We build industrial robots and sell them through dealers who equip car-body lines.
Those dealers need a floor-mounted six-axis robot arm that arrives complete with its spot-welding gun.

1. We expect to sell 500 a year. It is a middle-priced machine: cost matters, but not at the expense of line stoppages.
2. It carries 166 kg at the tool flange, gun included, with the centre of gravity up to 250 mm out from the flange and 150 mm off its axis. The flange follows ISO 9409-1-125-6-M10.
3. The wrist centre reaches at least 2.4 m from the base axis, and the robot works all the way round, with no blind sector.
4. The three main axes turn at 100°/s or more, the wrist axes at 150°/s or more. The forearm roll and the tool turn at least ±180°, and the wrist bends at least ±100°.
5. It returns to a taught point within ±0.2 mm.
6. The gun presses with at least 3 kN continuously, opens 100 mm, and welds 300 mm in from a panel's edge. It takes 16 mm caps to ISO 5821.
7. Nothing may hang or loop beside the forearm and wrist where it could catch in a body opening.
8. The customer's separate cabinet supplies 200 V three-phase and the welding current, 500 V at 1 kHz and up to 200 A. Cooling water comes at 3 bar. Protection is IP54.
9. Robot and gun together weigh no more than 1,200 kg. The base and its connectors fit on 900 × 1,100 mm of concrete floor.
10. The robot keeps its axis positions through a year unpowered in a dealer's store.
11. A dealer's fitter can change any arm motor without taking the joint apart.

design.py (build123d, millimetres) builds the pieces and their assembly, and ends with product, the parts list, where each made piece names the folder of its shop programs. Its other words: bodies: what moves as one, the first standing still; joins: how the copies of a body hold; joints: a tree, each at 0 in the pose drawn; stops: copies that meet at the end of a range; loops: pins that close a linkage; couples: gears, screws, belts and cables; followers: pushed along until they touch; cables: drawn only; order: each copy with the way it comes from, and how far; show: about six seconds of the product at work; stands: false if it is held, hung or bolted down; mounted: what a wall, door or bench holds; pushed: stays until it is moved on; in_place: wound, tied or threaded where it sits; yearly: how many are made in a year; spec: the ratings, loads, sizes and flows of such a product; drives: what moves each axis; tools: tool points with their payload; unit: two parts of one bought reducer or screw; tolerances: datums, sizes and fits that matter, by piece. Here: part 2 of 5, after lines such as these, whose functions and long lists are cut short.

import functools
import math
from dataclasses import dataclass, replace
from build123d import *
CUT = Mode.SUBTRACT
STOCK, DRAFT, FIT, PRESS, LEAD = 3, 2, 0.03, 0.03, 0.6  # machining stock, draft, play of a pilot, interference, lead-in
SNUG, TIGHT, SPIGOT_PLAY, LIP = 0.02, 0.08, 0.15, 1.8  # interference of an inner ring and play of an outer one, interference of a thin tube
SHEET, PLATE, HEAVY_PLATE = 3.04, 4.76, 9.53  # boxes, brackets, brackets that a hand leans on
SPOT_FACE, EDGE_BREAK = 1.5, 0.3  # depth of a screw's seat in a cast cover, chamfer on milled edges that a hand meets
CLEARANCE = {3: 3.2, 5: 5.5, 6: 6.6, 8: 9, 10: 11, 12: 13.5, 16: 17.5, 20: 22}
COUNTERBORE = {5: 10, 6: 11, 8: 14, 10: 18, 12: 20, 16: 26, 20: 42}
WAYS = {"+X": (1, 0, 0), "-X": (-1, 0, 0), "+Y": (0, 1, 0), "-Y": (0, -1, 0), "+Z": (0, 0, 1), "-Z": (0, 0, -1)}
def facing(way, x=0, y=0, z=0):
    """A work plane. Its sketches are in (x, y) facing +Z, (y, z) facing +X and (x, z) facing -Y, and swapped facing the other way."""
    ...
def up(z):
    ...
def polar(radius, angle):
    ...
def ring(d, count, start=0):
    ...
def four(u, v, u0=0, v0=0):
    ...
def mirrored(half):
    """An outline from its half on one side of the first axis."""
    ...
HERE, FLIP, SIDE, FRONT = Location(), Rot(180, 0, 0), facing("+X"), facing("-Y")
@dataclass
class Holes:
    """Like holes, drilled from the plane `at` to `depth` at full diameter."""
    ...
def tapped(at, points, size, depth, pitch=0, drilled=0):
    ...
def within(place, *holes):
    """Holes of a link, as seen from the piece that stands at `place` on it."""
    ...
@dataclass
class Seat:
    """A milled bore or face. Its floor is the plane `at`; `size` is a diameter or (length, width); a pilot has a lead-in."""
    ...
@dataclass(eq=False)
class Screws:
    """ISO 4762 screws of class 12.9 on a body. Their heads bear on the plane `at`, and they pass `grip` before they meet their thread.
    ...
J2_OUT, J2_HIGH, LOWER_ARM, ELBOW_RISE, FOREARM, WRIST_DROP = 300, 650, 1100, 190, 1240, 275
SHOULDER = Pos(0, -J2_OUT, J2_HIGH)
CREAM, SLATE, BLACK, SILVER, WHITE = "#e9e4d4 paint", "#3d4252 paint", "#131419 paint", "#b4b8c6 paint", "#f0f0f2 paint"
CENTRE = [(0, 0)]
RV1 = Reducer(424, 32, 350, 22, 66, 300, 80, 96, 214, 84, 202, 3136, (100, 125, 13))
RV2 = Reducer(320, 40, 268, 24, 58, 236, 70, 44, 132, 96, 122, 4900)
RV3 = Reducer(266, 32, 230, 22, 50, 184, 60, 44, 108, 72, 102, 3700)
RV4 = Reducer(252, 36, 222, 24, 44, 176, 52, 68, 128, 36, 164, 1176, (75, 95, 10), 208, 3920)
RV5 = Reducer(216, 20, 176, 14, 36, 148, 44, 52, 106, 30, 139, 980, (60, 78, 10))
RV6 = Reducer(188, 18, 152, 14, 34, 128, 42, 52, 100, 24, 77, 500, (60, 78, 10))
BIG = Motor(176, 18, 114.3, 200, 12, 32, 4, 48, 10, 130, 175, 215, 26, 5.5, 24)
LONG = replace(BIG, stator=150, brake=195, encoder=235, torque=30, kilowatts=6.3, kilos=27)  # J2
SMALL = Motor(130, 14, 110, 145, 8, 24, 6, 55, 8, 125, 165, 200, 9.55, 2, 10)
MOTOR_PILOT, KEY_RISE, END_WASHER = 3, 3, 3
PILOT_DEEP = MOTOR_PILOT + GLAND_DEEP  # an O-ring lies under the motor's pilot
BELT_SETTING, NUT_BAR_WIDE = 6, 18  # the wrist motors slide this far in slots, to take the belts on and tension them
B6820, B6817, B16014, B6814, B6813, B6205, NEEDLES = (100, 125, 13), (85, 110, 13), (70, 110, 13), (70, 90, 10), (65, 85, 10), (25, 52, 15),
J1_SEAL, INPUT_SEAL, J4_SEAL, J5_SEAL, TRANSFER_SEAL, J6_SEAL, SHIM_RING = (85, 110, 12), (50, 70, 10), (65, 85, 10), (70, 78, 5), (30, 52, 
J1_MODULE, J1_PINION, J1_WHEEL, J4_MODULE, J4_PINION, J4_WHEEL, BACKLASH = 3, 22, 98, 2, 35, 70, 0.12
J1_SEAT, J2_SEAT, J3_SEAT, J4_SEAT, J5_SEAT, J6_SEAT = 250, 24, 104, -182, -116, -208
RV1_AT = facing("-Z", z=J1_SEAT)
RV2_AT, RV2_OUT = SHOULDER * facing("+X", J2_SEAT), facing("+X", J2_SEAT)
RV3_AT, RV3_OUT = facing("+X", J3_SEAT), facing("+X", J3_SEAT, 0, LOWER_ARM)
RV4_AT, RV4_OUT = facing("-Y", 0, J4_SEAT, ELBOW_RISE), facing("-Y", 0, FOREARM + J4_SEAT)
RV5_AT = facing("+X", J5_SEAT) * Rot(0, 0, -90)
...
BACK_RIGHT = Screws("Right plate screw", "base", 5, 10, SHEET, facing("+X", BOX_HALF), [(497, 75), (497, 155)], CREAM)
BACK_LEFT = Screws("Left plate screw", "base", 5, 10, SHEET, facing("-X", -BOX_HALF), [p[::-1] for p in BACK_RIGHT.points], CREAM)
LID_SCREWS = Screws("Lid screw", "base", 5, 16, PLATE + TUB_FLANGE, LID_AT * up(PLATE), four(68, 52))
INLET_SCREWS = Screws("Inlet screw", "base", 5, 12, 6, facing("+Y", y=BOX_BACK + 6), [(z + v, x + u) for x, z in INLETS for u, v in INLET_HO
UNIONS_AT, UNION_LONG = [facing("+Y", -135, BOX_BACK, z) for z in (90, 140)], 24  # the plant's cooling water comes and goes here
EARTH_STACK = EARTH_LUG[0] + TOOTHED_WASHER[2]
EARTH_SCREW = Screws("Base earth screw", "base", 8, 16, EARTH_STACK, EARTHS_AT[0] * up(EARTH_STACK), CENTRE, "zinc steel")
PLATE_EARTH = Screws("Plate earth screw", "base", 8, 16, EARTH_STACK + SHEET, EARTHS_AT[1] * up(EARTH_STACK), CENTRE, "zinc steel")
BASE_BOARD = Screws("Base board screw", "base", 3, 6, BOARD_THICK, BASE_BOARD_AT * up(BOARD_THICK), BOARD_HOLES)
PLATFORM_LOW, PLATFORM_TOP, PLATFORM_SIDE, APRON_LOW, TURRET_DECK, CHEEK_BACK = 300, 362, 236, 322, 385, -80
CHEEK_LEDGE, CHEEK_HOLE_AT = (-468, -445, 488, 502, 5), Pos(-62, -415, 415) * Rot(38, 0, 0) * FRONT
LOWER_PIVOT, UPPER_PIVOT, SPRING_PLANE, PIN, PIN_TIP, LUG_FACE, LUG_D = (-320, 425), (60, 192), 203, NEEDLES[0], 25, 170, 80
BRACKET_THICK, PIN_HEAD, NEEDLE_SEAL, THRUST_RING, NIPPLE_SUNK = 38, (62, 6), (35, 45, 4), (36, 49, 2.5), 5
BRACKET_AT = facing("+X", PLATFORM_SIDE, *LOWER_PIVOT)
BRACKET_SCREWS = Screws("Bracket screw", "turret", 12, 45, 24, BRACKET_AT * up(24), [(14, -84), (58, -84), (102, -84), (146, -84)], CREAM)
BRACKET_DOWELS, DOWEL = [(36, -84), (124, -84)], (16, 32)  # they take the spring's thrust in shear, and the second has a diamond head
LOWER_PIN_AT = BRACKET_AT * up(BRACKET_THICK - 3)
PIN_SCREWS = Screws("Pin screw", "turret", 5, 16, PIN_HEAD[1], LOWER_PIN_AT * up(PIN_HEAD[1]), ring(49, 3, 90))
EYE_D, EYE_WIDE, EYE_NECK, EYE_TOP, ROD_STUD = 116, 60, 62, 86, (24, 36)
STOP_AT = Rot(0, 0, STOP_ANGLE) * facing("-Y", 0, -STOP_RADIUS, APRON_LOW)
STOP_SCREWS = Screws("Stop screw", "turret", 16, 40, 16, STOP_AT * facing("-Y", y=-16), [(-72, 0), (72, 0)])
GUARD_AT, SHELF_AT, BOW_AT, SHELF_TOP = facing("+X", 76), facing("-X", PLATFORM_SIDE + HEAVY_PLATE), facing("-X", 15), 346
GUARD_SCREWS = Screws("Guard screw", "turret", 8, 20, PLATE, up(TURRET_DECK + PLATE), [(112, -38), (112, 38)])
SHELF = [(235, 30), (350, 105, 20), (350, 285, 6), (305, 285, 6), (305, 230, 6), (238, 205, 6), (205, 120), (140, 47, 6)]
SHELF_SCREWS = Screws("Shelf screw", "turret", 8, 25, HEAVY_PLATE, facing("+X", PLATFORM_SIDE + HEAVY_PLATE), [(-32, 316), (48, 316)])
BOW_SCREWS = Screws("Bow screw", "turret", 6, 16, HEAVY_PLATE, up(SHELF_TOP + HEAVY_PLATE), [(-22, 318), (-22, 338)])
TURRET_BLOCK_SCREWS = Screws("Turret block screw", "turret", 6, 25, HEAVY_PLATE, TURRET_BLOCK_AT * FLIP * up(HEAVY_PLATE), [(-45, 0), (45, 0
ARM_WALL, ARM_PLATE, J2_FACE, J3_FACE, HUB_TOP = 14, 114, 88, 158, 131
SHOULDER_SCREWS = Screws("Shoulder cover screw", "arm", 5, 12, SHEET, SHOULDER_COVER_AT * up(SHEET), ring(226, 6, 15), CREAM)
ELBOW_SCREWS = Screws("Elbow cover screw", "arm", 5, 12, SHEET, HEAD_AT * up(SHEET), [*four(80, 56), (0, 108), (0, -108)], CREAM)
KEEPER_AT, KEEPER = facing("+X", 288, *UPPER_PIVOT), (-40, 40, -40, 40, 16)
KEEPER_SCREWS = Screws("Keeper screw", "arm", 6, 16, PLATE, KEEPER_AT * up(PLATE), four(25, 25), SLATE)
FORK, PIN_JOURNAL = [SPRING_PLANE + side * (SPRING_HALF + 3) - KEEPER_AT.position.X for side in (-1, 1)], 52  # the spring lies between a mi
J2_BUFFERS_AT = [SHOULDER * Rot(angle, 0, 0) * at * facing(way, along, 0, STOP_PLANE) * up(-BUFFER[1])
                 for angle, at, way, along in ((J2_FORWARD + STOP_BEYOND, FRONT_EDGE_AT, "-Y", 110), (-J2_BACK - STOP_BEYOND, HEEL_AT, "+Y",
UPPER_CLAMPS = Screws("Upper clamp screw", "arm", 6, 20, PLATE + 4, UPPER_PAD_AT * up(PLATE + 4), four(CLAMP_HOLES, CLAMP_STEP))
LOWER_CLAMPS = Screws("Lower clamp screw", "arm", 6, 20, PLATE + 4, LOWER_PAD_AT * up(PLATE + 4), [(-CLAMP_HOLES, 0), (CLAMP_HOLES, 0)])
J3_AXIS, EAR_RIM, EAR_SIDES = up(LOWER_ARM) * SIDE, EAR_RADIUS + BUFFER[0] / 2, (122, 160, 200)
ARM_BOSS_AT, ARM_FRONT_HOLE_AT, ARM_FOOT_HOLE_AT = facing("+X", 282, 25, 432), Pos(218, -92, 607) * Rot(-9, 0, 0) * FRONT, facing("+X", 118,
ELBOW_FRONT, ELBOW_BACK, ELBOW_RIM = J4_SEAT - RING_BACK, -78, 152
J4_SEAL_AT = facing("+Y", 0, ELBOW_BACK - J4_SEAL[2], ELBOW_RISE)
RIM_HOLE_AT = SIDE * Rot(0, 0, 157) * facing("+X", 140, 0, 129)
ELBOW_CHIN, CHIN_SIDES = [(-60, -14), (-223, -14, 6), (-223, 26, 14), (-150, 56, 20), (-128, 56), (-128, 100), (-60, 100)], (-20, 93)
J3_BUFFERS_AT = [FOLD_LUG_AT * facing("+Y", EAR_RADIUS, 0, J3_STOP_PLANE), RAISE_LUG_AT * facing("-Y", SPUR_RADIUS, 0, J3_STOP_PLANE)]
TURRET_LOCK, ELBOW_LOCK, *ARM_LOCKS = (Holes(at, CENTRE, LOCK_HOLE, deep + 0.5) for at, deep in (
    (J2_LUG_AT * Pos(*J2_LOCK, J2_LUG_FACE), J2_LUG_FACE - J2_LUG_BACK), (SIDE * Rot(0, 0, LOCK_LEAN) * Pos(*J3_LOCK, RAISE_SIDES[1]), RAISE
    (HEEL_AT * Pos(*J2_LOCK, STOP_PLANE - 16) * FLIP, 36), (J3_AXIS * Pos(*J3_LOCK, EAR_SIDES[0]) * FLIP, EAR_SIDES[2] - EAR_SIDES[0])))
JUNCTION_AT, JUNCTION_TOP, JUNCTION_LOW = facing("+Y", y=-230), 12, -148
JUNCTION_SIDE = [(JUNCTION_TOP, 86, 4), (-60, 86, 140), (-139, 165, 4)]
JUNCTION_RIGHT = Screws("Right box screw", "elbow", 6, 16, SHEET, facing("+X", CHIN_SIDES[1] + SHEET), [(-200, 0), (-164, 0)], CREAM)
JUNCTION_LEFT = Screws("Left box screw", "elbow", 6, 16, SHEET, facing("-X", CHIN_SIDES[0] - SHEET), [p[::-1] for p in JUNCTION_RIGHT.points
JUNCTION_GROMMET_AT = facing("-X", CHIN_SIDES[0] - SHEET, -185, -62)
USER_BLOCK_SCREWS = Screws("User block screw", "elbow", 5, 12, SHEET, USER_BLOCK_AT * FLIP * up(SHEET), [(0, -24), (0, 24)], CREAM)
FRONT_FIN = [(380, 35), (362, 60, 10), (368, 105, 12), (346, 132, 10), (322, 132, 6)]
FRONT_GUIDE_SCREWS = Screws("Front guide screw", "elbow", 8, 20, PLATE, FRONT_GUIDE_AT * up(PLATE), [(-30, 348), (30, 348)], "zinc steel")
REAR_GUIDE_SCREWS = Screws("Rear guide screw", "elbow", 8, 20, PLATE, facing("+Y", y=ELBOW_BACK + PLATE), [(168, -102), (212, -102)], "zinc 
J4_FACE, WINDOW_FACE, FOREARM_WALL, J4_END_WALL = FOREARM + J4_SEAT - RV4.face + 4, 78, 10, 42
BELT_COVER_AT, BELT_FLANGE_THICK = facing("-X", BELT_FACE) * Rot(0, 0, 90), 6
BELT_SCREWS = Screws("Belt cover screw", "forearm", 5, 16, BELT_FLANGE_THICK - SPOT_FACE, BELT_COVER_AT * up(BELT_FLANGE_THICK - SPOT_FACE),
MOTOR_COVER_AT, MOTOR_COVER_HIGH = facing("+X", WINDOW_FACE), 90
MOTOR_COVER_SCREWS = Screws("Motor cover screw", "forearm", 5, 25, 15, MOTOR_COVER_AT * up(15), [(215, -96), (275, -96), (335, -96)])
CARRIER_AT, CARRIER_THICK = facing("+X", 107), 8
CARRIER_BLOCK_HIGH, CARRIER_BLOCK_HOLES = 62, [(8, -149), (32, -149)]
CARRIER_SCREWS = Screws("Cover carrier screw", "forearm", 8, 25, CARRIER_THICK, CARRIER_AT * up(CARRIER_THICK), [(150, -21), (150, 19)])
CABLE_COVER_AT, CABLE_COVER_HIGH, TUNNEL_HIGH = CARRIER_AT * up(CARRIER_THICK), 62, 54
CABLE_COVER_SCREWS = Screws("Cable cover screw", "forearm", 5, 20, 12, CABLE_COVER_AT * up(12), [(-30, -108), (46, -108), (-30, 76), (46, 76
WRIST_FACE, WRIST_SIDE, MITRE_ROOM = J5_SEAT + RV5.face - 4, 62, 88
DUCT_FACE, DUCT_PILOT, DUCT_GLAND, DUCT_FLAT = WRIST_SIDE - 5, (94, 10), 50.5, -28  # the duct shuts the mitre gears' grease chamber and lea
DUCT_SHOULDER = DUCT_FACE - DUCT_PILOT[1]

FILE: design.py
CABLE_DUCT = [(0, -32), (55, -32), (63, DUCT_FLAT), (84, DUCT_FLAT, -1), (84, DUCT_SHOULDER), (DUCT_PILOT[0] - FIT, DUCT_SHOULDER, -LEAD), (DUCT_PILOT[0] - FIT, DUCT_FACE), (128, DUCT_FACE, -0.5),
              (128, WRIST_SIDE, -0.5), (0, WRIST_SIDE)]
WRIST_BARREL = [(0, WRIST_FACE - STOCK), (220, WRIST_FACE - STOCK), (220, -45, 8), (144, -45, 5), (138, DUCT_FACE + STOCK), (0, DUCT_FACE + STOCK)]
WRIST_NECK = [(0, -20), (116, -20), (116, -99, 6), (186, -112, 20), (186, J6_SEAT - STOCK), (0, J6_SEAT - STOCK)]
NECK_CORE = [(0, -10), (MITRE_ROOM - 2, -10), (MITRE_ROOM - 2, -80), (70, -84), (70, -100), (140, -126, 10), (140, -156, 8), (0, -156)]
WRIST_HOOD_AT, DUCT_BORE, DUCT_RISE, CABLE_RISE = facing("+X", -43), 60, 8, 18
WRIST_HOOD, WRIST_HOOD_ROOM = [(0, -STOCK), (194, -STOCK), (186, 110, 14), (0, 110)], [(0, -STOCK), (186, -STOCK), (178, 105, 10), (0, 105)]
HOOD_MOUTH = mirrored([(-1, 64), (104, 60)])
WRIST_HOOD_TOP = facing("+X", WRIST_SIDE + 5)
WRIST_HOOD_SCREWS = Screws("Wrist hood screw", "wrist", 5, 20, 10 - SPOT_FACE, WRIST_HOOD_TOP * up(-SPOT_FACE), ring(114, 4, 45))

# Grease plugs M10 x 1, as (body, place of the mouth, length of the passage)
GREASE = [*(("turret", Pos(x, y, TURRET_DECK), 44) for x, y in ((-120, -40), (-90, -85))),
          *(("turret", RV2_AT * Rot(0, 0, a) * facing("+X", 180, 0, -37), 64) for a in (30, 90)),
          *(("elbow", RV3_AT * Rot(0, 0, a) * facing("+X", 134, 0, -36), 42) for a in (0, -60)),
          *(("elbow", RV4_AT * Rot(0, 0, a) * facing("+X", RING_D / 2, 0, -35), 46) for a in (157.5, 202.5)),
          *(("forearm", RV5_AT * Rot(0, 0, a) * facing("+X", 110, 0, -21.5), 39) for a in (-67.5, -157.5)),
          *(("wrist", Rot(0, 0, a) * Pos(90, 0, -169) * Rot(0, 65, 0), 35) for a in (90, 210)),
          *(("wrist", SIDE * Rot(0, 0, a) * facing("+X", 110, 0, -59) * Rot(8, 0, 0), 72) for a in (30, 150)),
          *(("elbow", RV4_AT * Rot(0, 0, a) * facing("+X", RING_D / 2, 0, -72), 58) for a in (0, 180))]

# Zeroing: a reamed hole for a gauge pin on each side of every joint, as (link, axis, angle, radius, place along the axis); the two pins stand in line when the joint is at zero
GAUGE_PIN = 6, 10
ZEROING = [("base", HERE, 180, 217, 190), ("turret", HERE, 180, 232, 312), ("turret", SHOULDER * SIDE, 195, 180, 25), *(("arm", SIDE, a, 156, 99) for a in (195, 235)),
           ("arm", J3_AXIS, 0, EAR_RIM, 168), ("elbow", SIDE, 0, 140, 92), ("J4 ring", RV4_AT, 0, RING_D / 2, -8), *(("forearm", RV4_OUT, a, 110, RV4.face + 9) for a in (0, -15)),
           ("forearm", SIDE, 90, 116, -123), ("wrist", SIDE, 180, 110, -66), ("wrist", RV6_AT, -90, 104, 30), ("gun", HERE, 90, 80, 12)]

# Gun, about the middle of the tool flange: outlines in (x, z)
ADAPTER_HIGH, HEAD_THICK, GUN_PLATE, GUN_GAP, GUN_ARM_THICK = 58, 32, 19.05, 53, 63.5
LEVER_THICK, JAW_INSULATOR = 17, 2  # both arms are insulated from the frame
LEVER_GAP = GUN_ARM_THICK / 2 + JAW_INSULATOR
GUN_SIDE, LEVER_SIDE, PLATE_TOP = GUN_GAP + GUN_PLATE, LEVER_GAP + LEVER_THICK, -ADAPTER_HIGH - 1
GUN_ADAPTER = [(70, 5, -1), (FLANGE_PILOT - FIT, 5, -LEAD), (FLANGE_PILOT - FIT, 0), (156, 0, -1), (156, -ADAPTER_HIGH, -1), (70, -ADAPTER_HIGH, -1)]
ADAPTER_WINDOW, WINDOW_DROP, DOWEL_AT = 42, 34, Pos(*polar(FLANGE_CIRCLE / 2, 30))
WINDOWS_AT = [facing(way, z=-WINDOW_DROP) * up(78) for way in ("-Y", "+Y")]
HEAD_DOWEL_ANGLE = -20  # a round dowel and a diamond pin like the carriers' locate the head plate
HEAD_PLATE, HEAD_DOWELS, HEAD_MIDDLE = (-68, 68, SNUG - GUN_GAP, GUN_GAP - SNUG, 3), ring(86, 2, HEAD_DOWEL_ANGLE), -ADAPTER_HIGH - HEAD_THICK / 2
MOUNT_AT, MOUNT_DOWELS, PULL_DOWEL, MOUNT_WASHER = facing("+Y", 0, GUN_SIDE, HEAD_MIDDLE), [(0, -41), (0, 53)], (10, 30), (10.5, 20, 2)  # the finished gun slides over the head plate and is pinned and bolted from behind
SIDE_PLATE = [(-52, PLATE_TOP), (64, PLATE_TOP), (69, -169, 100), (69, -428, 30), (104, -461, 40), (124, -519, 50), (103, -572, 25), (62, -580, 25), (5, -549, 40), (-39, -531, 40),
              (-100, -529, 10), (-100, -444, 20), (-72, -412, 60), (-55, -367, 60), (-55, -177, 100)]
LEVER = [(-309, -266, 20), (-275, -252, 20), (-245, -264, 12), (-243, -316, 40), (-254, -362, 40), (-231, -418, 50), (-193, -443, 40), (-110, -435, 100), (-26, -435, 36), (-26, -512, 36),
         (-113, -536, 60), (-160, -546, 30), (-207, -586, 15), (-260, -586, 15), (-273, -539, 40), (-320, -449, 40), (-322, -363, 60), (-309, -310, 60)]
GUN_PIVOT, TRUNNION, ROD_PIN, GUN_PIN, SMALL_PIN, BUSH_D, GUN_STROKE = (-66, -474), (6, -207), (-278, -281), 25, 20, 32, 70
JAW_MIDDLE, JAW_HALF, ARM_TIP, TIP_DROP = -80, 112, -742, 177
FIXED_AT, MOVING_AT = Pos(JAW_MIDDLE + JAW_HALF, 0, ARM_TIP), Pos(JAW_MIDDLE - JAW_HALF, 0, ARM_TIP) * Rot(0, 0, 180)
GUN_ARM_INSIDE, HOLDER_SEAT, HOLDER_DEEP, HOLDER_D, WATER_HIGH = -36, 38, 80, 44.45, 108
GUN_ARM = [(GUN_ARM_INSIDE, 0, 2), (52, 0, 3), (55, 40, 40), (76, 118, 20), (76, 236, 20), (20, 300, 12), (GUN_ARM_INSIDE, 300, 3)]
ARM_BOLTS, SLIT, SLIT_SAW, SLIT_END = [(-17, 268), (-17, 218), (42, 232), (42, 186)], 2, 125, (76, 42)
ARM_STEP, ARM_STEP_DEEP, ARM_CLIP_HOLE = 118, 1, (11, 164)  # below the step both cheeks are milled back
ARM_SLEEVE = (16.1, 18.9, 63)  # locates an arm on its bolts and keeps it off them
INSULATOR = [(GUN_ARM_INSIDE, 290, 6), (18, 290, 12), (68, 240, 12), (68, 168, 12), (26, 168, 12), (GUN_ARM_INSIDE, 202, 6)]
HOLDER_BORE, HOLDER_END, HOLDER_SPIGOT, SOLDER_GAP = 14, -198, (24, 3), 0.05
TIN = 0.008  # on both faces of every joint between copper and aluminium in the welding circuit
HOLDER_SHANK = round(HOLDER_SEAT - FIT - 4 * TIN, 2)
HOLDER = [(HOLDER_BORE, HOLDER_DEEP + HOLDER_SPIGOT[1]), (HOLDER_SPIGOT[0] - SOLDER_GAP, HOLDER_DEEP + HOLDER_SPIGOT[1], -0.3), (HOLDER_SPIGOT[0] - SOLDER_GAP, HOLDER_DEEP), (HOLDER_SHANK, HOLDER_DEEP, -0.3),
          (HOLDER_SHANK, -24), (HOLDER_D, -28), (HOLDER_D, HOLDER_END, -2), (HOLDER_BORE, HOLDER_END)]
SHANK_AT, SHANK_SEAT, SHANK_SEAT_D, CAP_SEAT_D, CAP_START = facing("-X", z=-TIP_DROP), 20, 14, 12, JAW_HALF - 20
TAPER, DRAW = 1 / 10, 3  # self-holding tapers to ISO 1089 and ISO 5821, which stop short of their shoulders
SHANK = [(8, 8), *((SHANK_SEAT_D + PRESS + TAPER * (z - SHANK_SEAT), z) for z in (8, SHANK_SEAT + DRAW)), (18, SHANK_SEAT + DRAW), (18, 30), (15, 36), (15, CAP_START - DRAW),
         *((CAP_SEAT_D + PRESS - TAPER * (z - CAP_START), z) for z in (CAP_START - DRAW, 100)), (8, 100)]
# Water goes from a head on each holder down an inner tube, through its foot and a second tube to the cap, and comes back outside the tubes; it wets only copper and brass
WATER_HEAD_D, WATER_HEAD_FLATS, WATER_HEAD_TOP, RETURN_OUT = 36, 32, WATER_HIGH + 9, 8.5
WATER_HEAD = [(0, HOLDER_DEEP), (WATER_HEAD_D, HOLDER_DEEP, -0.3), (WATER_HEAD_D, WATER_HEAD_TOP, -1), (0, WATER_HEAD_TOP)]
WATER_TUBE, CAP_TUBE = (6.34, 7.94, 7 - TIP_DROP, WATER_HIGH - 6), (4.7, 5.5, 2.5, 99)  # bore, outside, from, to
TUBE_FOOT = [(0, HOLDER_END), (HOLDER_BORE - SOLDER_GAP, HOLDER_END, -0.3), (HOLDER_BORE - SOLDER_GAP, -TIP_DROP - 9, -0.5), (10.5, -TIP_DROP - 9), (10.5, 14 - TIP_DROP, -0.5), (0, 14 - TIP_DROP)]
FITTINGS_AT = [facing(way, z=WATER_HIGH) * up(GUN_ARM_THICK / 2) for way in ("-Y", "+Y")]  # water in, water out
ELBOW_NECK, ELBOW_NECK_D = (GUN_ARM_THICK - WATER_HEAD_FLATS) / 2, 16
PORT_RING, PORT_GLAND = (11.5, 1.5), (13.8, 1.15)  # middle and cord, outside and depth: each elbow seats on a flat of the head, and squeezes an O-ring there by 23 percent
OUTLET_RISE, OUTLET_TURNS = 30, ((35, -20), (90, 0))
WATER_ELBOWS_AT = [[arm * at * Rot(0, 0, turn) for at, turn in zip(FITTINGS_AT, turns)] for arm, turns in zip((FIXED_AT, MOVING_AT), OUTLET_TURNS)]
ROD_REACH = math.dist(TRUNNION, ROD_PIN)
ACTUATOR_AT = Pos(TRUNNION[0], 0, TRUNNION[1]) * Rot(0, -math.degrees(math.atan2(TRUNNION[1] - ROD_PIN[1], TRUNNION[0] - ROD_PIN[0])), 0) * facing("-X")
OVER_TRAVEL = 10  # of the actuator past the shut gun, for worn caps and the spring of the arms
SUPPLY, RETURN, MANIFOLD_AT, MANIFOLD, MANIFOLD_HIGH = 124, 100, Pos(112, 0, -318), (-24, 24, -40, 40, 3), 62  # it feeds the transformer and the two arms side by side
WATER_NIPPLES, NIPPLE_TIP, PORT_TIP = [(SUPPLY, -385), (RETURN, -385)], GUN_GAP + 12, MANIFOLD[3] + 14  # on the transformer
PORTS = {"supply": (SUPPLY, 1, -264), "return": (RETURN, 1, -264), "to jaw": (SUPPLY, 1, -294), "from jaw": (RETURN, 1, -279), "to gun": (SUPPLY, -1, -309), "from gun": (RETURN, 1, -294),
         "to transformer": (SUPPLY, 1, -309), "from transformer": (RETURN, 1, -309)}  # x, side, z
ACTUATOR_PLUGS, PLUG_RISE = (-232, -318), 108
TRANSFORMER_FACE, BUS_THICK = JAW_MIDDLE + JAW_HALF + GUN_ARM_INSIDE, 9.53
TRANSFORMER = [(TRANSFORMER_FACE, -302, 4), (72, -302, 4), (84, -318), (138, -318, 4), (138, -400, 6), (100, -432, 6), (TRANSFORMER_FACE, -432, 4)]
TERMINAL_PAIR, ARM_TERMINAL, BUS_TERMINAL, JUMPER_TERMINAL = [(0, -13), (0, 13)], 243, -419, -386
JUMPER_ROPE, JUMPER_ROPES, JUMPER_PITCH, JUMPER_CROWN = 14, 4, 14.5, -284  # the shunt as flexible copper ropes side by side, and the top of their loop
LUG_WIDE, LUG_THICK, LUG_MOUTH = 62, 20, 36  # the crimped barrel
BUS_AT = facing("-X", TRANSFORMER_FACE)
BUS_BAR = (ARM_TIP + ARM_TERMINAL - 16, BUS_TERMINAL + 16, -29, 29, 5)
LUGS_AT = [facing("-X", TRANSFORMER_FACE, 0, JUMPER_TERMINAL), MOVING_AT * facing("-X", GUN_ARM_INSIDE, 0, ARM_TERMINAL)]
TRUNNION_FLANGE, TRUNNION_THICK, TRUNNION_LONG = (-24, 24, -24, 24, 6), 8, 34
PLATE_RECESS, RECESS_DROP, RECESS_DEEP, PLATE_CLIP_HOLES = 140, 24, 2, [(36, -456), (63, -456)]
TRUNNIONS_AT = [facing(way, TRUNNION[0], 0, TRUNNION[1]) * up(GUN_SIDE - RECESS_DEEP) for way in ("-Y", "+Y")]
PIVOT_AT = facing("-Y", GUN_PIVOT[0], -GUN_SIDE, GUN_PIVOT[1])
PIVOT_PIN = [(0, 0), (GUN_PIN - FIT, 0, -LEAD), (GUN_PIN - FIT, -2 * GUN_SIDE), (34, -2 * GUN_SIDE), (34, -2 * GUN_SIDE - 6, -1), (0, -2 * GUN_SIDE - 6)]
PIVOT_CAP_D, PINCH_GUARD = 44, (-60, 26, -62, -28, 3)
ADAPTER_SCREWS = Screws("Adapter screw", "gun", 10, 35, 22, FLIP * up(22), ring(FLANGE_CIRCLE, 6))
HEAD_SCREWS = Screws("Head plate screw", "gun", 12, 50, HEAD_THICK, FLIP * up(ADAPTER_HIGH + HEAD_THICK), four(52, 30))
PLATE_SCREWS = Screws("Side plate screw", "gun", 10, 140, GUN_SIDE + GUN_GAP + MOUNT_WASHER[2], MOUNT_AT * up(MOUNT_WASHER[2]), [(0, x) for x in (-22, 4, 30)])
FIXED_BOLTS = Screws("Fixed arm bolt", "gun", 16, 170, 2 * GUN_SIDE + 6, FIXED_AT * FRONT * up(GUN_SIDE + 3), ARM_BOLTS)
MOVING_BOLTS = Screws("Moving arm bolt", "jaw", 16, 130, 2 * LEVER_SIDE + 6, Pos(MOVING_AT.position) * FRONT * up(LEVER_SIDE + 3), [(-x, z) for x, z in ARM_BOLTS])
FIXED_CLAMP, MOVING_CLAMP = (Screws(name, body, 8, 50, 25, at * FRONT * up(24), [(36, 14), (36, 36)]) for name, body, at in (("Fixed clamp screw", "gun", FIXED_AT), ("Moving clamp screw", "jaw", MOVING_AT)))
FRONT_TRANSFORMER = Screws("Front transformer screw", "gun", 10, 35, GUN_PLATE, facing("-Y", y=-GUN_SIDE), [(16, -320), (16, -396)])
REAR_TRANSFORMER = Screws("Rear transformer screw", "gun", 10, 35, GUN_PLATE, facing("+Y", y=GUN_SIDE), [p[::-1] for p in FRONT_TRANSFORMER.points])
MANIFOLD_SCREWS = Screws("Manifold screw", "gun", 5, 16, 6, MANIFOLD_AT * up(6), [(0, -24), (0, 24)])
BUS_UPPER = Screws("Upper bus screw", "gun", 8, 20, BUS_THICK, BUS_AT * Pos(BUS_TERMINAL, 0, BUS_THICK), TERMINAL_PAIR)
BUS_LOWER = Screws("Lower bus screw", "gun", 8, 25, BUS_THICK, BUS_AT * Pos(ARM_TIP + ARM_TERMINAL, 0, BUS_THICK), TERMINAL_PAIR)
UPPER_LUG = Screws("Upper lug screw", "gun", 8, 20, 10, LUGS_AT[0] * up(10), TERMINAL_PAIR)
LOWER_LUG = Screws("Lower lug screw", "jaw", 8, 25, 10, LUGS_AT[1] * up(10), TERMINAL_PAIR)
FRONT_TRUNNION, REAR_TRUNNION = (Screws(f"{side} trunnion screw", "gun", 5, 20, TRUNNION_THICK, at * up(TRUNNION_THICK), four(15, 15)) for side, at in zip(("Front", "Rear"), TRUNNIONS_AT))
PIVOT_SCREWS = Screws("Pivot screw", "gun", 6, 16, PLATE, PIVOT_AT * up(PLATE), [(-6.5, 0), (6.5, 0)])
PINCH_SCREWS = Screws("Pinch guard screw", "gun", 5, 16, PLATE, PIVOT_AT * up(PLATE), [(-22, -43), (14, -43)], WHITE)

# The lines to wrist and gun are torsion cables and hoses for 360 degrees a metre. They are held at the elbow block, by a clamp in the forearm and by a grip in the foot of the J6 tube,
# so that J4 twists them over 0.67 m, and J5 and J6 together over 1.1 m; the tubes and windows that they pass are lined with nylon
FOREARM_BUNDLE, WRIST_BUNDLE, BUNDLE_BEND, BUNDLE_SQUEEZE, GLUE_PLAY = 41, 35, 52, 1, 0.3
BUNDLE_DROP = WINDOW_DROP + 3
J4_LINER, J5_LINER = (56, J4_TUBE_BORE, 212, 70, 6), (56, DUCT_BORE, 24, 72, 6)  # bore, seat, length, diameter and height of the collar
J6_LINER, WINDOW_LINER = (41, WRIST_TUBE[0][0], 212, 49, 2), (38, ADAPTER_WINDOW, 43, 48, 4)
BUNDLE_CLAMP_AT, CLAMP_BAND, CLAMP_NUT = facing("-X", y=740), (48, 52, -10, 10), 42
BUNDLE_SCREW = Screws("Bundle clamp screw", "forearm", 10, 60, 50, BUNDLE_CLAMP_AT * up(CLAMP_NUT + 50), CENTRE)
CLAMP_POST = [(0, CLAMP_NUT), (26, CLAMP_NUT, 2), (34, 100), (0, 100)]
CABLE_GRIP = [(42, 3, 1), (56, 3, 1), (56, 6), (46, 6), (46, 41, -1), (WRIST_BUNDLE - BUNDLE_SQUEEZE, 41, 3), (WRIST_BUNDLE - BUNDLE_SQUEEZE, 14, 20)]


# What is machined on each casting
def case_seats(at, rv, chamber=0, deep=0):
    """The bore for a reducer's spigot, and the chamber for its crank gears."""
    return [Seat(at * up(-rv.spigot - 1), rv.case, rv.spigot + 1, pilot=True), *([Seat(at * up(-deep), chamber, deep - rv.spigot - 1)] if chamber else [])]


def motor_pilot(at, motor):
    return Seat(at * FLIP * up(-PILOT_DEEP), motor.pilot, PILOT_DEEP, pilot=True)


def grease_holes(plugs):
    return [h for _, at, long in plugs for h in (Holes(at * up(8), CENTRE, 14, 8.5), Holes(at, CENTRE, 9, long + 2, 10, 14, 1))]


def greaseway(at, top):
    """A pin's passage from the nipple in its head to the room between the needle bearings"""
    middle = SPRING_PLANE - at.position.X
    return [Holes(up(top), CENTRE, 18, NIPPLE_SUNK), tapped(up(top - NIPPLE_SUNK), CENTRE, 10, 11, 1, top - NIPPLE_SUNK - middle + 2), Holes(facing("+X", PIN / 2 + 0.5, 0, middle), CENTRE, 4, PIN / 2)]


DOWEL_SEATS = {screws: Holes(at * FLIP, CENTRE, SMALL_DOWEL[0], SMALL_DOWEL[1] / 2 + 1, ream=True) for screws, at in CARRIER_DOWELS.items()}


def link_holes(body):
    """The seats of a link's carrier dowels, and its zeroing holes."""
    return [*(seat for screws, seat in DOWEL_SEATS.items() if screws.body == body),
            *(Holes(axis * Rot(0, 0, angle) * facing("+X", radius, 0, z), CENTRE, *GAUGE_PIN, ream=True) for on, axis, angle, radius, z in ZEROING if on == body)]


BASE_SEATS = [Seat(FLIP, (800, 780)), Seat(up(DECK + 6), 356), Seat(up(DECK), RV1.carrier, 6, pilot=True), Seat(up(DECK - 34), 85, 34, pilot=True, through=True),
              Seat(PEG_AT * up(-TRACK_DEEP), (2 * (PEG_TRAVEL + SHOE_HALF + 9), 2 * LIP_HALF + 1), TRACK_DEEP + 1), Seat(DRAIN_WAY * Pos(71, 0, DECK - 12), (50, 21), 13)]
TURRET_SEATS = [Seat(RV1_AT, 432), *case_seats(RV1_AT, RV1), Seat(RV1_AT * up(-106), B6820[1] + SNUG, 13, pilot=True), Seat(RV1_AT * up(-110), 116, 4),
                Seat(up(TURRET_DECK - J1_SEAL[2]), J1_SEAL[1], J1_SEAL[2], pilot=True), Seat(up(352), 100, 21, through=True),
                Seat(STOP_AT * facing("-Y"), (208, 54)),
                Seat(M1_AT * FLIP, (184, 184)), motor_pilot(M1_AT, BIG), Seat(M1_AT * FLIP * up(-63), 80, 59),
                Seat(RV2_AT, RV2.d + 2, 61), *case_seats(RV2_AT, RV2, 238, 48),
                Seat(facing("+X", LUG_FACE, *LOWER_PIVOT), 122), Seat(facing("+X", PLATFORM_SIDE, -146, 331), (460, 84)),
                Seat(M2_AT * FLIP, 256, 9), motor_pilot(M2_AT, LONG), Seat(M2_AT * SHAFT_SEAL_AT, *INPUT_SEAL[1:], pilot=True), Seat(M2_AT * FLIP * up(-53), 60, 39, through=True)]
ARM_SEATS = [Seat(facing("-X", J2_FACE), 322), Seat(RV2_OUT * up(RV2.face) * FLIP, RV2.carrier, 6, pilot=True),
             Seat(facing("-X", J3_FACE, 0, LOWER_ARM), 284), Seat(RV3_OUT * up(RV3.face) * FLIP, RV3.carrier, 6, pilot=True),
             Seat(KEEPER_AT, (96, 96)), Seat(KEEPER_AT * up(-23), PIN_JOURNAL, 23, pilot=True, through=True)]
ELBOW_SEATS = [Seat(facing("+X", ELBOW_RIM), 310), Seat(RV3_AT, RV3.d + 2, 49), *case_seats(RV3_AT, RV3, 190, 46),
               Seat(M3_AT * FLIP, (180, 180)), motor_pilot(M3_AT, BIG), Seat(M3_AT * SHAFT_SEAL_AT, *INPUT_SEAL[1:]), Seat(M3_AT * FLIP * up(-52), 60, 38, through=True),
               Seat(facing("-Y", 0, ELBOW_FRONT, ELBOW_RISE), 262), Seat(facing("-Y", 0, ELBOW_FRONT, 332), (146, 76)),
               Seat(RV4_AT * up(RING_BACK - 5), RING_PILOT, 5, pilot=True), Seat(RV4_AT * up(-90), 152, 38),
               Seat(J4_SEAL_AT, J4_SEAL[1], M4_AT.position.Y - J4_SEAL_AT.position.Y), Seat(RV4_AT * up(-98), 75, 8, through=True),
               Seat(M4_AT * FLIP, (136, 136)), motor_pilot(M4_AT, SMALL), Seat(M4_AT * FLIP * up(-71), 80, 67)]
FOREARM_SEATS = [Seat(facing("+Y", y=J4_FACE), 232), Seat(RV4_OUT * up(RV4.face) * FLIP, RV4.carrier, 4, pilot=True), Seat(RV4_OUT * up(RV4.face + J4_END_WALL) * FLIP, J4_SEAL[0], J4_END_WALL, through=True),
                 Seat(RV5_AT, RV5.d + 2), *case_seats(RV5_AT, RV5), Seat(RV5_AT * up(CAP_SEAT - 4), WRIST_CHAMBER, 17, through=True),
                 Seat(CARRIER_AT * Pos(150, 0), 90),
                 Seat(BELT_COVER_AT * Pos(192, 0), (610, 220)), Seat(RV5_AT * up(CAP_SEAT) * FLIP, CAP_D, CAP_SEAT - CAP_BACK, pilot=True),
                 *(Seat(at * up(-2 * STOCK - 1), SMALL.pilot + BELT_SETTING, 19, through=True) for at in (M5_AT, M6_AT))]
MOTOR_BACK_FACES = [Seat(at * FLIP, 176, 8) for at in (M5_AT, M6_AT)]
WRIST_SEATS = [Seat(facing("-X", WRIST_FACE), 222, 12), Seat(RV5_AT * up(RV5.face) * FLIP, RV5.carrier, 4, pilot=True),
               Seat(TRANSFER_AT * up(TRANSFER_SHOULDER), SHIM_RING[1] + 0.2, SHIM_RING[2]), Seat(TRANSFER_AT * up(TRANSFER_BEARINGS[0]), B6205[1] + SNUG, B6205[2], pilot=True),
               Seat(TRANSFER_AT * up(48), 45, 8, through=True), Seat(facing("+X", DUCT_FACE), 150), Seat(facing("+X", DUCT_SHOULDER - 1), DUCT_PILOT[0], DUCT_PILOT[1] + 1, pilot=True),
               Seat(RV6_AT, 198), *case_seats(RV6_AT, RV6, 130, 28),
               Seat(RV6_AT * SLEEVE_BEARING, B6814[1] + SNUG, 12, pilot=True), Seat(RV6_AT * up(-129), B6813[1] + SNUG, 89, pilot=True, through=True)]

# The holes of each piece
BASE_HOLES = [Holes(up(FOOT_THICK + 1), ANCHORS.points, COUNTERBORE[20], 3, flat=True), ANCHORS.clear(FOOT_THICK, 3), J1_CARRIER.sunk(3), J1_CARRIER.clear(),
              GUIDE_SCREWS.tapped(), HOOD_SCREWS.tapped(), EARTH_SCREW.tapped(), tapped(up(BLOCK_HIGH), LIFTING_HOLES + ACCESSORY_HOLES, 16, 26), tapped(up(FOOT_THICK), JACKING_HOLES, 16, FOOT_THICK + 5),
              tapped(facing("-Y", -120, BASE_BLOCK[2], 48), CENTRE, 10, 10), Holes(DRAIN_AT * up(6), CENTRE, 22, 6.5), tapped(DRAIN_AT, CENTRE, 16, 18, DRAIN_PLUG[1], 134), *link_holes("base")]

TURRET_HOLES = [J1_CASE.tapped(), J2_CASE.tapped(), J1_MOTOR.tapped(22), J2_MOTOR.tapped(24), BRACKET_SCREWS.tapped(), STOP_SCREWS.tapped(), GUARD_SCREWS.tapped(), SHELF_SCREWS.tapped(),
                Holes(facing("+X", LUG_FACE, *LOWER_PIVOT), CENTRE, PIN_TIP, 54, ream=True), *(tapped(at, CENTRE, 8, 13) for at in J2_BUFFERS_AT), TURRET_LOCK,
                tapped(facing("-Y", 48, -446, 524), CENTRE, 16, 16), tapped(CHEEK_HOLE_AT, CENTRE, 8, 12),
                Holes(BRACKET_AT, BRACKET_DOWELS, DOWEL[0] - PRESS, DOWEL[1] / 2 + 1, ream=True), *grease_holes(GREASE[:4]), *link_holes("turret")]
ARM_HOLES = [J2_CARRIER.sunk(3), J2_CARRIER.clear(), J3_CARRIER.sunk(3), J3_CARRIER.clear(), *link_holes("arm"),
             *ARM_LOCKS, SHOULDER_SCREWS.tapped(), ELBOW_SCREWS.tapped(), KEEPER_SCREWS.tapped(), UPPER_CLAMPS.tapped(), LOWER_CLAMPS.tapped(),
             *(tapped(at, CENTRE, 6, 8) for at in (ARM_FRONT_HOLE_AT, ARM_FOOT_HOLE_AT))]  # for a user's cable clips
FORK_HOLES = [Holes(KEEPER_AT * up(FORK[0] + STOCK), CENTRE, PIN_TIP, 36, ream=True), Holes(KEEPER_AT * up(FORK[0] + STOCK), CENTRE, 50, STOCK, flat=True)]
ELBOW_HOLES = [J3_CASE.tapped(), J3_MOTOR.tapped(), J4_MOTOR.tapped(), RING_SCREWS.tapped(), JUNCTION_RIGHT.tapped(), JUNCTION_LEFT.tapped(),
               FRONT_GUIDE_SCREWS.tapped(), REAR_GUIDE_SCREWS.tapped(), tapped(RIM_HOLE_AT, CENTRE, 6, 9), *(tapped(at, CENTRE, 8, 13) for at in J3_BUFFERS_AT), ELBOW_LOCK,
               *grease_holes(GREASE[4:6] + GREASE[14:]), *link_holes("elbow")]
FOREARM_HOLES = [J4_CARRIER.tapped(), J5_CASE.tapped(), J5_CAP.tapped(13), *link_holes("forearm"), replace(BUNDLE_SCREW.sunk(13), d=22), BUNDLE_SCREW.clear(),
                 BELT_SCREWS.tapped(18), MOTOR_COVER_SCREWS.tapped(), CARRIER_SCREWS.tapped(), *grease_holes(GREASE[8:10]),
                 tapped(facing("+X", 105), [(746, -12), (746, 12)], 6, 16), tapped(facing("+X", 106), [(784, 0)], 10, 16)]  # for a user's bracket
WRIST_HOLES = [J5_CARRIER.tapped(), J6_CASE.tapped(), WRIST_HOOD_SCREWS.tapped(), *grease_holes(GREASE[10:14]), *link_holes("wrist")[:-1]]
BRACKET_HOLES = within(BRACKET_AT, BRACKET_SCREWS.sunk(15), BRACKET_SCREWS.clear(), PIN_SCREWS.tapped(),
                       Holes(BRACKET_AT * FLIP, [(u, -v) for u, v in BRACKET_DOWELS], DOWEL[0] + FIT, DOWEL[1] / 2 + 1, ream=True))
BRACKET_SEATS = [Seat(Pos(62, -22) * FLIP, (260, 190)), Seat(up(BRACKET_THICK - 3), PIN_HEAD[0] + 4), Seat(up(-0.5), PIN, BRACKET_THICK - 2.5, pilot=True, through=True)]
STOP_HOLES = within(STOP_AT, STOP_SCREWS.sunk(10), STOP_SCREWS.clear())
PEG_SEATS = [Seat(facing(way, z=60 - LIP_PLAY) * up(PEG_HALF), (120, 120), LIP_HALF - PEG_HALF + 1) for way in ("-Y", "+Y")]
PEG_HOLES = within(PEG_AT, *(tapped(at, CENTRE, 8, 13) for at in PEG_BUFFERS_AT))
EYE_HOLES = [tapped(facing("+Y", y=EYE_TOP), CENTRE, ROD_STUD[0], ROD_STUD[1] + 6)]
J4_RING_HOLES = within(RV4_AT, RING_SCREWS.clear(-RING_BACK, RV4.flange), J4_CASE.tapped(), *grease_holes(GREASE[6:8]), *link_holes("J4 ring"))
CAP_HOLES = within(RV5_AT, J5_CAP.sunk(5.5), J5_CAP.clear())
COLLAR_HOLES = within(COLLAR_AT, J6_CASE.clear(24), link_holes("wrist")[-1])
J1_WHEEL_HOLES = within(J1_WHEEL_AT, J1_WHEEL_SCREWS.clear())
TRANSFER_HOLES = within(TRANSFER_AT, PULLEY_END.tapped())
LOWER_PIN_HOLES, UPPER_PIN_HOLES = within(LOWER_PIN_AT, PIN_SCREWS.clear()) + greaseway(LOWER_PIN_AT, PIN_HEAD[1]), greaseway(KEEPER_AT, 0)
FLANGE_HOLES = [J6_CARRIER.sunk(9), J6_CARRIER.clear(), ADAPTER_SCREWS.tapped(), Holes(DOWEL_AT * FLIP, CENTRE, 10, 12, ream=True), *link_holes("gun")]
ADAPTER_HOLES = [ADAPTER_SCREWS.sunk(36), ADAPTER_SCREWS.clear(), HEAD_SCREWS.tapped(), Holes(DOWEL_AT, CENTRE, 10.1, 12, ream=True),
                 *(Holes(Pos(*p, -ADAPTER_HIGH) * FLIP, CENTRE, SMALL_DOWEL[0], SMALL_DOWEL[1] / 2 + 1, ream=True) for p in HEAD_DOWELS),
                 *(Holes(at, CENTRE, ADAPTER_WINDOW, 52, flat=True) for at in WINDOWS_AT)]
HEAD_PLATE_HOLES = [Holes(up(-ADAPTER_HIGH), HEAD_SCREWS.points, CLEARANCE[12], HEAD_THICK + 0.5), Holes(up(-ADAPTER_HIGH), HEAD_DOWELS, SMALL_DOWEL[0] + FIT, SMALL_DOWEL[1] / 2 + 1, ream=True),
                    *(Holes(facing("+Y", z=HEAD_MIDDLE) * Rot(0, turn, 0) * up(GUN_GAP), PLATE_SCREWS.points, CLEARANCE[10], GUN_GAP + 1) for turn in (0, 180)),
                    Holes(MOUNT_AT * up(-GUN_PLATE), MOUNT_DOWELS, PULL_DOWEL[0], 12, ream=True)]
SIDE_PLATE_HOLES = [Holes(up(GUN_PLATE), [(JAW_MIDDLE + JAW_HALF + x, ARM_TIP + z) for x, z in ARM_BOLTS], CLEARANCE[16], GUN_PLATE + 0.5),
                    Holes(up(GUN_PLATE), FRONT_TRANSFORMER.points, CLEARANCE[10], GUN_PLATE + 0.5),
                    Holes(up(GUN_PLATE), [GUN_PIVOT], GUN_PIN, GUN_PLATE + 1, ream=True), Holes(up(GUN_PLATE), [TRUNNION], SMALL_PIN, GUN_PLATE + 1, ream=True),
                    tapped(Pos(*TRUNNION, GUN_PLATE), FRONT_TRUNNION.points, 5, GUN_PLATE + 2), tapped(up(GUN_PLATE), PLATE_CLIP_HOLES, 6, GUN_PLATE + 2)]
FRONT_PLATE_AT, REAR_PLATE_AT = FRONT * up(GUN_GAP), FRONT * up(-GUN_SIDE)
FRONT_RECESS, REAR_RECESS = (Seat(plate.inverse() * up(-RECESS_DROP) * at, PLATE_RECESS, RECESS_DEEP) for plate, at in zip((FRONT_PLATE_AT, REAR_PLATE_AT), TRUNNIONS_AT))
FRONT_PLATE_HOLES = [*SIDE_PLATE_HOLES, tapped(Pos(*GUN_PIVOT, GUN_PLATE), PINCH_SCREWS.points, 5, GUN_PLATE + 2), *within(FRONT_PLATE_AT, replace(PLATE_SCREWS.tapped(), tap_depth=15.3, depth=17.5, flat=True))]
REAR_PLATE_HOLES = [*SIDE_PLATE_HOLES, *within(REAR_PLATE_AT, PLATE_SCREWS.clear(GUN_PLATE, MOUNT_WASHER[2]), Holes(MOUNT_AT, MOUNT_DOWELS, PULL_DOWEL[0] + FIT, GUN_PLATE + 1, ream=True))]
LEVER_HOLES = [Holes(up(LEVER_THICK), [(JAW_MIDDLE - JAW_HALF - x, ARM_TIP + z) for x, z in ARM_BOLTS], CLEARANCE[16], LEVER_THICK + 0.5), Holes(up(LEVER_THICK), [ROD_PIN], SMALL_PIN - PRESS, LEVER_THICK + 1, ream=True)]
LEVER_SEATS = [Seat(Pos(*GUN_PIVOT, -0.5), BUSH_D, LEVER_THICK + 0.5, pilot=True, through=True)]
GUN_ARM_SEATS = [Seat(up(HOLDER_DEEP) * FLIP, HOLDER_SEAT, HOLDER_DEEP, pilot=True), Seat(up(WATER_HEAD_TOP + 1) * FLIP, WATER_HEAD_D + 0.5, WATER_HEAD_TOP + 1 - HOLDER_DEEP),
                 *(Seat(facing(way, 20, 0, ARM_STEP - 70) * up(GUN_ARM_THICK / 2 - ARM_STEP_DEEP), (140, 140), ARM_STEP_DEEP + 1) for way in ("-Y", "+Y"))]
GUN_ARM_HOLES = [Holes(FRONT * up(GUN_ARM_THICK / 2), ARM_BOLTS, 19, GUN_ARM_THICK + 0.5), *within(FIXED_AT, FIXED_CLAMP.sunk(8), FIXED_CLAMP.clear(23), FIXED_CLAMP.tapped(31), BUS_LOWER.tapped()),
                 Holes(FITTINGS_AT[0], CENTRE, ELBOW_NECK_D + 2, GUN_ARM_THICK + 0.5), tapped(FRONT * up(GUN_ARM_THICK / 2), [ARM_CLIP_HOLE], 8, 14)]
INSULATOR_THICK = GUN_GAP - GUN_ARM_THICK / 2
INSULATOR_HOLES, JAW_INSULATOR_HOLES = ([Holes(up(thick), ARM_BOLTS, 16.5, thick + 0.5)] for thick in (INSULATOR_THICK, JAW_INSULATOR))
HOLDER_HOLES = [Holes(SHANK_AT * up(23), CENTRE, 19, 23 - SHANK_SEAT, flat=True), Holes(SHANK_AT * up(SHANK_SEAT), CENTRE, 12, SHANK_SEAT - 1)]
WATER_HEAD_SEATS = [Seat(up(10) * at * up(-ELBOW_NECK), (40, 40), 3) for at in FITTINGS_AT]
WATER_HEAD_HOLES = [Holes(up(HOLDER_DEEP) * FLIP, CENTRE, HOLDER_SPIGOT[0], 8, flat=True), Holes(up(HOLDER_DEEP + 8) * FLIP, CENTRE, 8, WATER_TUBE[3] - HOLDER_DEEP - 8),
                    Holes(up(HOLDER_DEEP + 8) * FLIP, [(0, 0), (0, -RETURN_OUT)], 6, WATER_HIGH - HOLDER_DEEP - 7),
                    *(tapped(at * up(-ELBOW_NECK), CENTRE, 10, 7.5, 1, deep) for at, deep in zip(FITTINGS_AT, (WATER_HEAD_FLATS / 2, 9)))]
TUBE_FOOT_HOLES = [Holes(up(TUBE_FOOT[-1][1]), CENTRE, 8, TUBE_FOOT[-1][1] - WATER_TUBE[2]), Holes(up(TUBE_FOOT[-1][1]), CENTRE, 6, 17), Holes(SHANK_AT * up(6), CENTRE, 5.6, 6)]
TRUNNION_HOLES = [Holes(up(TRUNNION_THICK), FRONT_TRUNNION.points, CLEARANCE[5], TRUNNION_THICK + 0.5)]
PIVOT_PIN_HOLES = within(PIVOT_AT, PIVOT_SCREWS.tapped())
BUS_HOLES = within(BUS_AT, BUS_UPPER.clear(), BUS_LOWER.clear())
BELT_COVER_HOLES = within(BELT_COVER_AT, BELT_SCREWS.sunk(SPOT_FACE), BELT_SCREWS.clear())
MOTOR_COVER_HOLES = within(MOTOR_COVER_AT, MOTOR_COVER_SCREWS.sunk(MOTOR_COVER_HIGH - 15), MOTOR_COVER_SCREWS.clear())
CABLE_COVER_HOLES = within(CABLE_COVER_AT, CABLE_COVER_SCREWS.sunk(CABLE_COVER_HIGH - 12), CABLE_COVER_SCREWS.clear())
COVER_CARRIER_HOLES = within(CARRIER_AT, CARRIER_SCREWS.clear(), CABLE_COVER_SCREWS.tapped(CARRIER_THICK), tapped(CARRIER_AT * up(CARRIER_BLOCK_HIGH), CARRIER_BLOCK_HOLES, 5, 9))
WRIST_HOOD_HOLES = within(WRIST_HOOD_AT, WRIST_HOOD_SCREWS.sunk(SPOT_FACE), WRIST_HOOD_SCREWS.clear(5 - SPOT_FACE))
DUCT_HOLES = within(SIDE, WRIST_HOOD_SCREWS.clear(5, 5 - SPOT_FACE))
DUCT_SEAL_AT = facing("-Y", y=DUCT_FLAT + J6_SEAL[2])
DUCT_SEATS = [Seat(Pos(0, DUCT_RISE, -24), DUCT_BORE, WRIST_SIDE + 24, pilot=True), Seat(facing("-Y", 0, DUCT_FLAT, DUCT_SHOULDER - 45), (90, 90), 15),
              Seat(DUCT_SEAL_AT, *J6_SEAL[1:]), Seat(DUCT_SEAL_AT * up(-20), 53, 20, through=True)]
NUT_BAR_HOLES = [tapped(up(HEAVY_PLATE), [(-MOTOR_HOLE, 0), (MOTOR_HOLE, 0)], SMALL.screw, HEAVY_PLATE + 3)]
HOOD_HOLES = within(HOOD_AT, HOOD_SCREWS.clear(), BACK_RIGHT.clear(), BACK_LEFT.clear(), LID_SCREWS.clinched(), Holes(GROMMET_AT, CENTRE, GROMMET_HOLE, SHEET + 1, flat=True))
BACK_HOLES = within(BACK_AT, BACK_RIGHT.clinched(), BACK_LEFT.clinched(), INLET_SCREWS.clinched(), PLATE_EARTH.clear(SHEET, EARTH_STACK),
                    *(Holes(at, CENTRE, GLAND_THREAD[0] + 0.5, SHEET + 1) for at in UNIONS_AT))
TUB_HOLES = within(TUB_AT, LID_SCREWS.clear(TUB_FLANGE, PLATE), BASE_BOARD.tapped(),
                   *(h for at in GLANDS_AT for h in (Holes(at * up(3), CENTRE, 28, 3, flat=True), tapped(at, CENTRE, GLAND_THREAD[0], 12.5, GLAND_THREAD[1]))))
JUNCTION_HOLES = within(JUNCTION_AT, JUNCTION_RIGHT.clear(), JUNCTION_LEFT.clear(), Holes(JUNCTION_GROMMET_AT, CENTRE, GROMMET_HOLE, SHEET + 1, flat=True),
                        USER_BLOCK_SCREWS.clear())
SHELF_HOLES = within(SHELF_AT, SHELF_SCREWS.clear(), BOW_SCREWS.tapped(HEAVY_PLATE), TURRET_BLOCK_SCREWS.clear())
BOW_HOLES, PEG_GUIDE_HOLES = within(BOW_AT, BOW_SCREWS.clear()), within(PEG_AT, GUIDE_SCREWS.clear())


@dataclass
class Flange:
    """A leg folded square, with an inside `radius` in thicknesses. Its outside looks `way` and lies at `at`; `shape` runs in (along, high) from the end of `span` back to its start."""
    way: str
    at: float
    span: tuple
    shape: list
    radius: float = 1


def leg(way, at, span, high, radius=1, corner=5):
    return Flange(way, at, span, [(span[1], high, corner), (span[0], high, corner)], radius)


HOOD_FLANGES = [Flange(way, at, (330, BOX_BACK), HOOD_SIDE) for way, at in (("+Y", BOX_HALF), ("-Y", -BOX_HALF))]
FLOOR = [(v, u, r) for u, v, r in mirrored([(12, BOX_HALF - SHEET - 0.5, 0), (151, BOX_HALF - SHEET - 0.5, 5)])]
BACK_FLANGES = [leg("+X", BOX_HALF - SHEET, (54, 180), 38), leg("-X", SHEET - BOX_HALF, (54, 180), 38), Flange("-Y", BOX_FLOOR, (-160, 160), FLOOR)]
JUNCTION_FLANGES = [leg("-Y", CHIN_SIDES[0] - SHEET, (-139, JUNCTION_TOP), 126), Flange("+Y", CHIN_SIDES[1] + SHEET, (-139, JUNCTION_TOP), JUNCTION_SIDE), leg("-X", JUNCTION_LOW, (-14, 87), 170)]
GUARD_FLANGES = [leg("-Y", TURRET_DECK, (-62, 60), 52, 1.5)]
SHELF_FLANGES = [Flange("+X", SHELF_TOP, (140, 235), SHELF, 2)]
BOW_FLANGES = [leg("-X", SHELF_TOP, (308, 348), 50, 2)]
FRONT_GUIDE_FLANGES = [Flange("-X", -75, (322, 380), FRONT_FIN)]
REAR_GUIDE_FLANGES = [leg("-Y", ELBOW_BACK, (145, 235), 46, 1.5)]


# Sketches
def corners(points):
    """Each corner of an outline as (start, middle, end). A third number rounds it, or chamfers it if negative."""
    out = []
    for before, here, after in zip([points[-1], *points], points, [*points[1:], points[0]]):
        p, size = Vector(*here[:2]), here[2] if len(here) > 2 else 0
        a, b = (Vector(*before[:2]) - p).normalized(), (Vector(*after[:2]) - p).normalized()
        half = math.radians(a.get_angle(b)) / 2
        back = size / math.tan(half) if size > 0 else -size
        out.append((p + a * back, p + (a + b).normalized() * (size / math.sin(half) - size) if size > 0 else None, p + b * back))
    return out


def outline(points):
    if sum(p[0] * q[1] - p[1] * q[0] for p, q in zip(points, [*points[1:], points[0]])) < 0:
        points = points[::-1]
    turns, edges = corners(points), []
    for (start, middle, end), (following, _, _) in zip(turns, [*turns[1:], turns[0]]):
        if middle is not None:
            edges.append(Edge.make_three_point_arc(start, middle, end))
        elif (end - start).length > 1e-6:
            edges.append(Edge.make_line(start, end))
        if (following - end).length > 1e-6:
            edges.append(Edge.make_line(end, following))
    return Face(Wire(edges))


def oblong(u0, u1, v0, v1, corner=0, less=0):
    return outline([(u, v, max(corner - less, 0)) for u, v in ((u0 + less, v0 + less), (u1 - less, v0 + less), (u1 - less, v1 - less), (u0 + less, v1 - less))])


def square(side, corner=0):
    return outline([(u * side / 2, v * side / 2, corner) for u, v in ((-1, -1), (1, -1), (1, 1), (-1, 1))])


def disc(d, u=0, v=0):
    return Face(Wire.make_circle(d / 2, Plane((u, v, 0))))


def polygon(flats, sides):
    return outline(ring(flats / math.cos(math.pi / sides), sides, 180 / sides))


def inset(face, by):
    return Face(face.outer_wire().offset_2d(-by))


def tooth_half(module, teeth, radius, backlash):
    """Half the angle of a 20 degree involute tooth at a radius."""
    involute = lambda a: math.tan(a) - a
    base = module * teeth / 2 * math.cos(math.radians(20))
    return math.degrees((math.pi * module / 2 - backlash) / (module * teeth) + involute(math.radians(20)) - involute(math.acos(min(base / radius, 1))))


def tooth_gaps(module, teeth):
    pitch = module * teeth / 2
    root, base, top = pitch - 1.25 * module, pitch * math.cos(math.radians(20)), pitch + 1.1 * module
    start = max(root, base)
    flank = [(r, 180 / teeth - tooth_half(module, teeth, r, BACKLASH)) for r in (start, 0.6 * start + 0.4 * top, top)]
    left, right = ([Vector(*polar(r, side * a)) for r, a in [(root, flank[0][1]), *flank]] for side in (1, -1))
    edges = [Edge.make_three_point_arc(*right[1:]), Edge.make_line(right[3], left[3]), Edge.make_three_point_arc(*left[:0:-1]), Edge.make_line(left[0], right[0])]
    edges += [Edge.make_line(*side[:2]) for side in (left, right) if base > root]
    return [Rot(0, 0, (k + 0.5) * 360 / teeth) * Face(Wire(edges)) for k in range(teeth)]


# Features of the part that is being built
def slab(sketch, low, high, at=HERE, mode=Mode.ADD, draft=0, edge=0):
    """Extrudes sketches between two heights over a work plane; `edge` rounds the far end."""
    solids = []
    for face in sketch if isinstance(sketch, list) else [sketch]:
        solid = extrude(face, high - low, dir=(0, 0, 1), taper=draft, mode=Mode.PRIVATE).solid()
        solids.append(at * up(low) * (solid.fillet(edge, solid.edges().group_by(Axis.Z)[-1]) if edge else solid))
    add(solids, mode=mode, clean=mode == Mode.ADD)


def revolved(profile):
    return revolve(Plane.XZ * outline([(p[0] / 2, *p[1:]) for p in profile]), Axis.Z, mode=Mode.PRIVATE).solid()


def turned(profile, at=HERE, mode=Mode.ADD):
    add(at * revolved(profile), mode=mode, clean=mode == Mode.ADD)


def sleeve(bore, outside, low, high):
    return [(bore, low), (outside, low), (outside, high), (bore, high)]


def even(rows, count=30):
    """Sections at even steps, on curves that pass through the given ones and never overshoot them."""
    rates = [[(v - u) / (b[0] - a[0]) for u, v in zip(a, b)] for a, b in zip(rows, rows[1:])]
    slopes = [rates[0], *([2 * p * q / (p + q) if p * q > 0 else 0 for p, q in zip(a, b)] for a, b in zip(rates, rates[1:])), rates[-1]]
    out = []
    for step in range(count):
        along = rows[0][0] + step * (rows[-1][0] - rows[0][0]) / (count - 1)
        k = sum(row[0] < along for row in rows[1:-1])
        h = rows[k + 1][0] - rows[k][0]
        t = (along - rows[k][0]) / h
        out.append([(1 + 2 * t) * (1 - t) ** 2 * a + t * (1 - t) ** 2 * h * p + t * t * (3 - 2 * t) * b + t * t * (t - 1) * h * q for a, b, p, q in zip(rows[k], rows[k + 1], slopes[k], slopes[k + 1])])
    return out


def lofted(rows, at=HERE, wall=0):
    return loft([at * up(row[0]) * oblong(*row[1:], less=wall) for row in rows], mode=Mode.PRIVATE).solid()


def drill(holes):
    tools = []
    for h in holes:
        mouth = [(h.tap, 0), (h.tap, -h.tap_depth), (h.d, -h.tap_depth)] if h.tap else [(h.d, 0)]
        tool = revolved([(0, 0), *mouth, (h.d, -h.depth), (0, -h.depth - (0 if h.flat else 0.3 * h.d))])
        tools += [h.at * Pos(*p) * tool for p in h.points]
    if tools:
        add(tools, mode=CUT, clean=False)

def mill(seats):
    for s in seats:
        if isinstance(s.size, tuple):
            slab(oblong(-s.size[0] / 2, s.size[0] / 2, -s.size[1] / 2, s.size[1] / 2, 10), 0, s.high, s.at, CUT)
        else:
            mouth = [(s.size, s.high - LEAD), (s.size + 2 * LEAD, s.high)] if s.pilot else [(s.size, s.high)]
            turned([(0, 0), (s.size, 0), *mouth, (0, s.high)], s.at, CUT)


def core(seats):
    """Cores the large bores of a casting, leaving stock on wall and floor."""
    for s in seats:
        if not isinstance(s.size, tuple) and s.size >= 60 and (s.high > STOCK + 1 or s.pilot):
            slab(disc(s.size - 2 * STOCK), 0 if s.through else STOCK, s.high + STOCK + 0.5, s.at, CUT)


def face_off():
    """Takes the stock off the joint face of a small casting."""
    split(bisect_by=Plane.XY, keep=Keep.TOP)


def keyway(wide, to, low, high):
    slab(oblong(0, to, -wide / 2, wide / 2), low, high, mode=CUT)


def motor_keyway(motor):
    return motor.key, motor.shaft / 2 + KEY_RISE + 0.3


def key_at(shaft, z, sunk=KEY_SUNK):
    return Pos(shaft / 2 - sunk, 0, z) * SIDE * Rot(0, 0, 90)


def key_outline(key):
    return oblong(-key[0] / 2, key[0] / 2, -key[1] / 2, key[1] / 2, key[1] / 2)


def bend_start(flange, thick):
    return flange.at - (flange.radius + 1) * thick * sum(WAYS[flange.way])
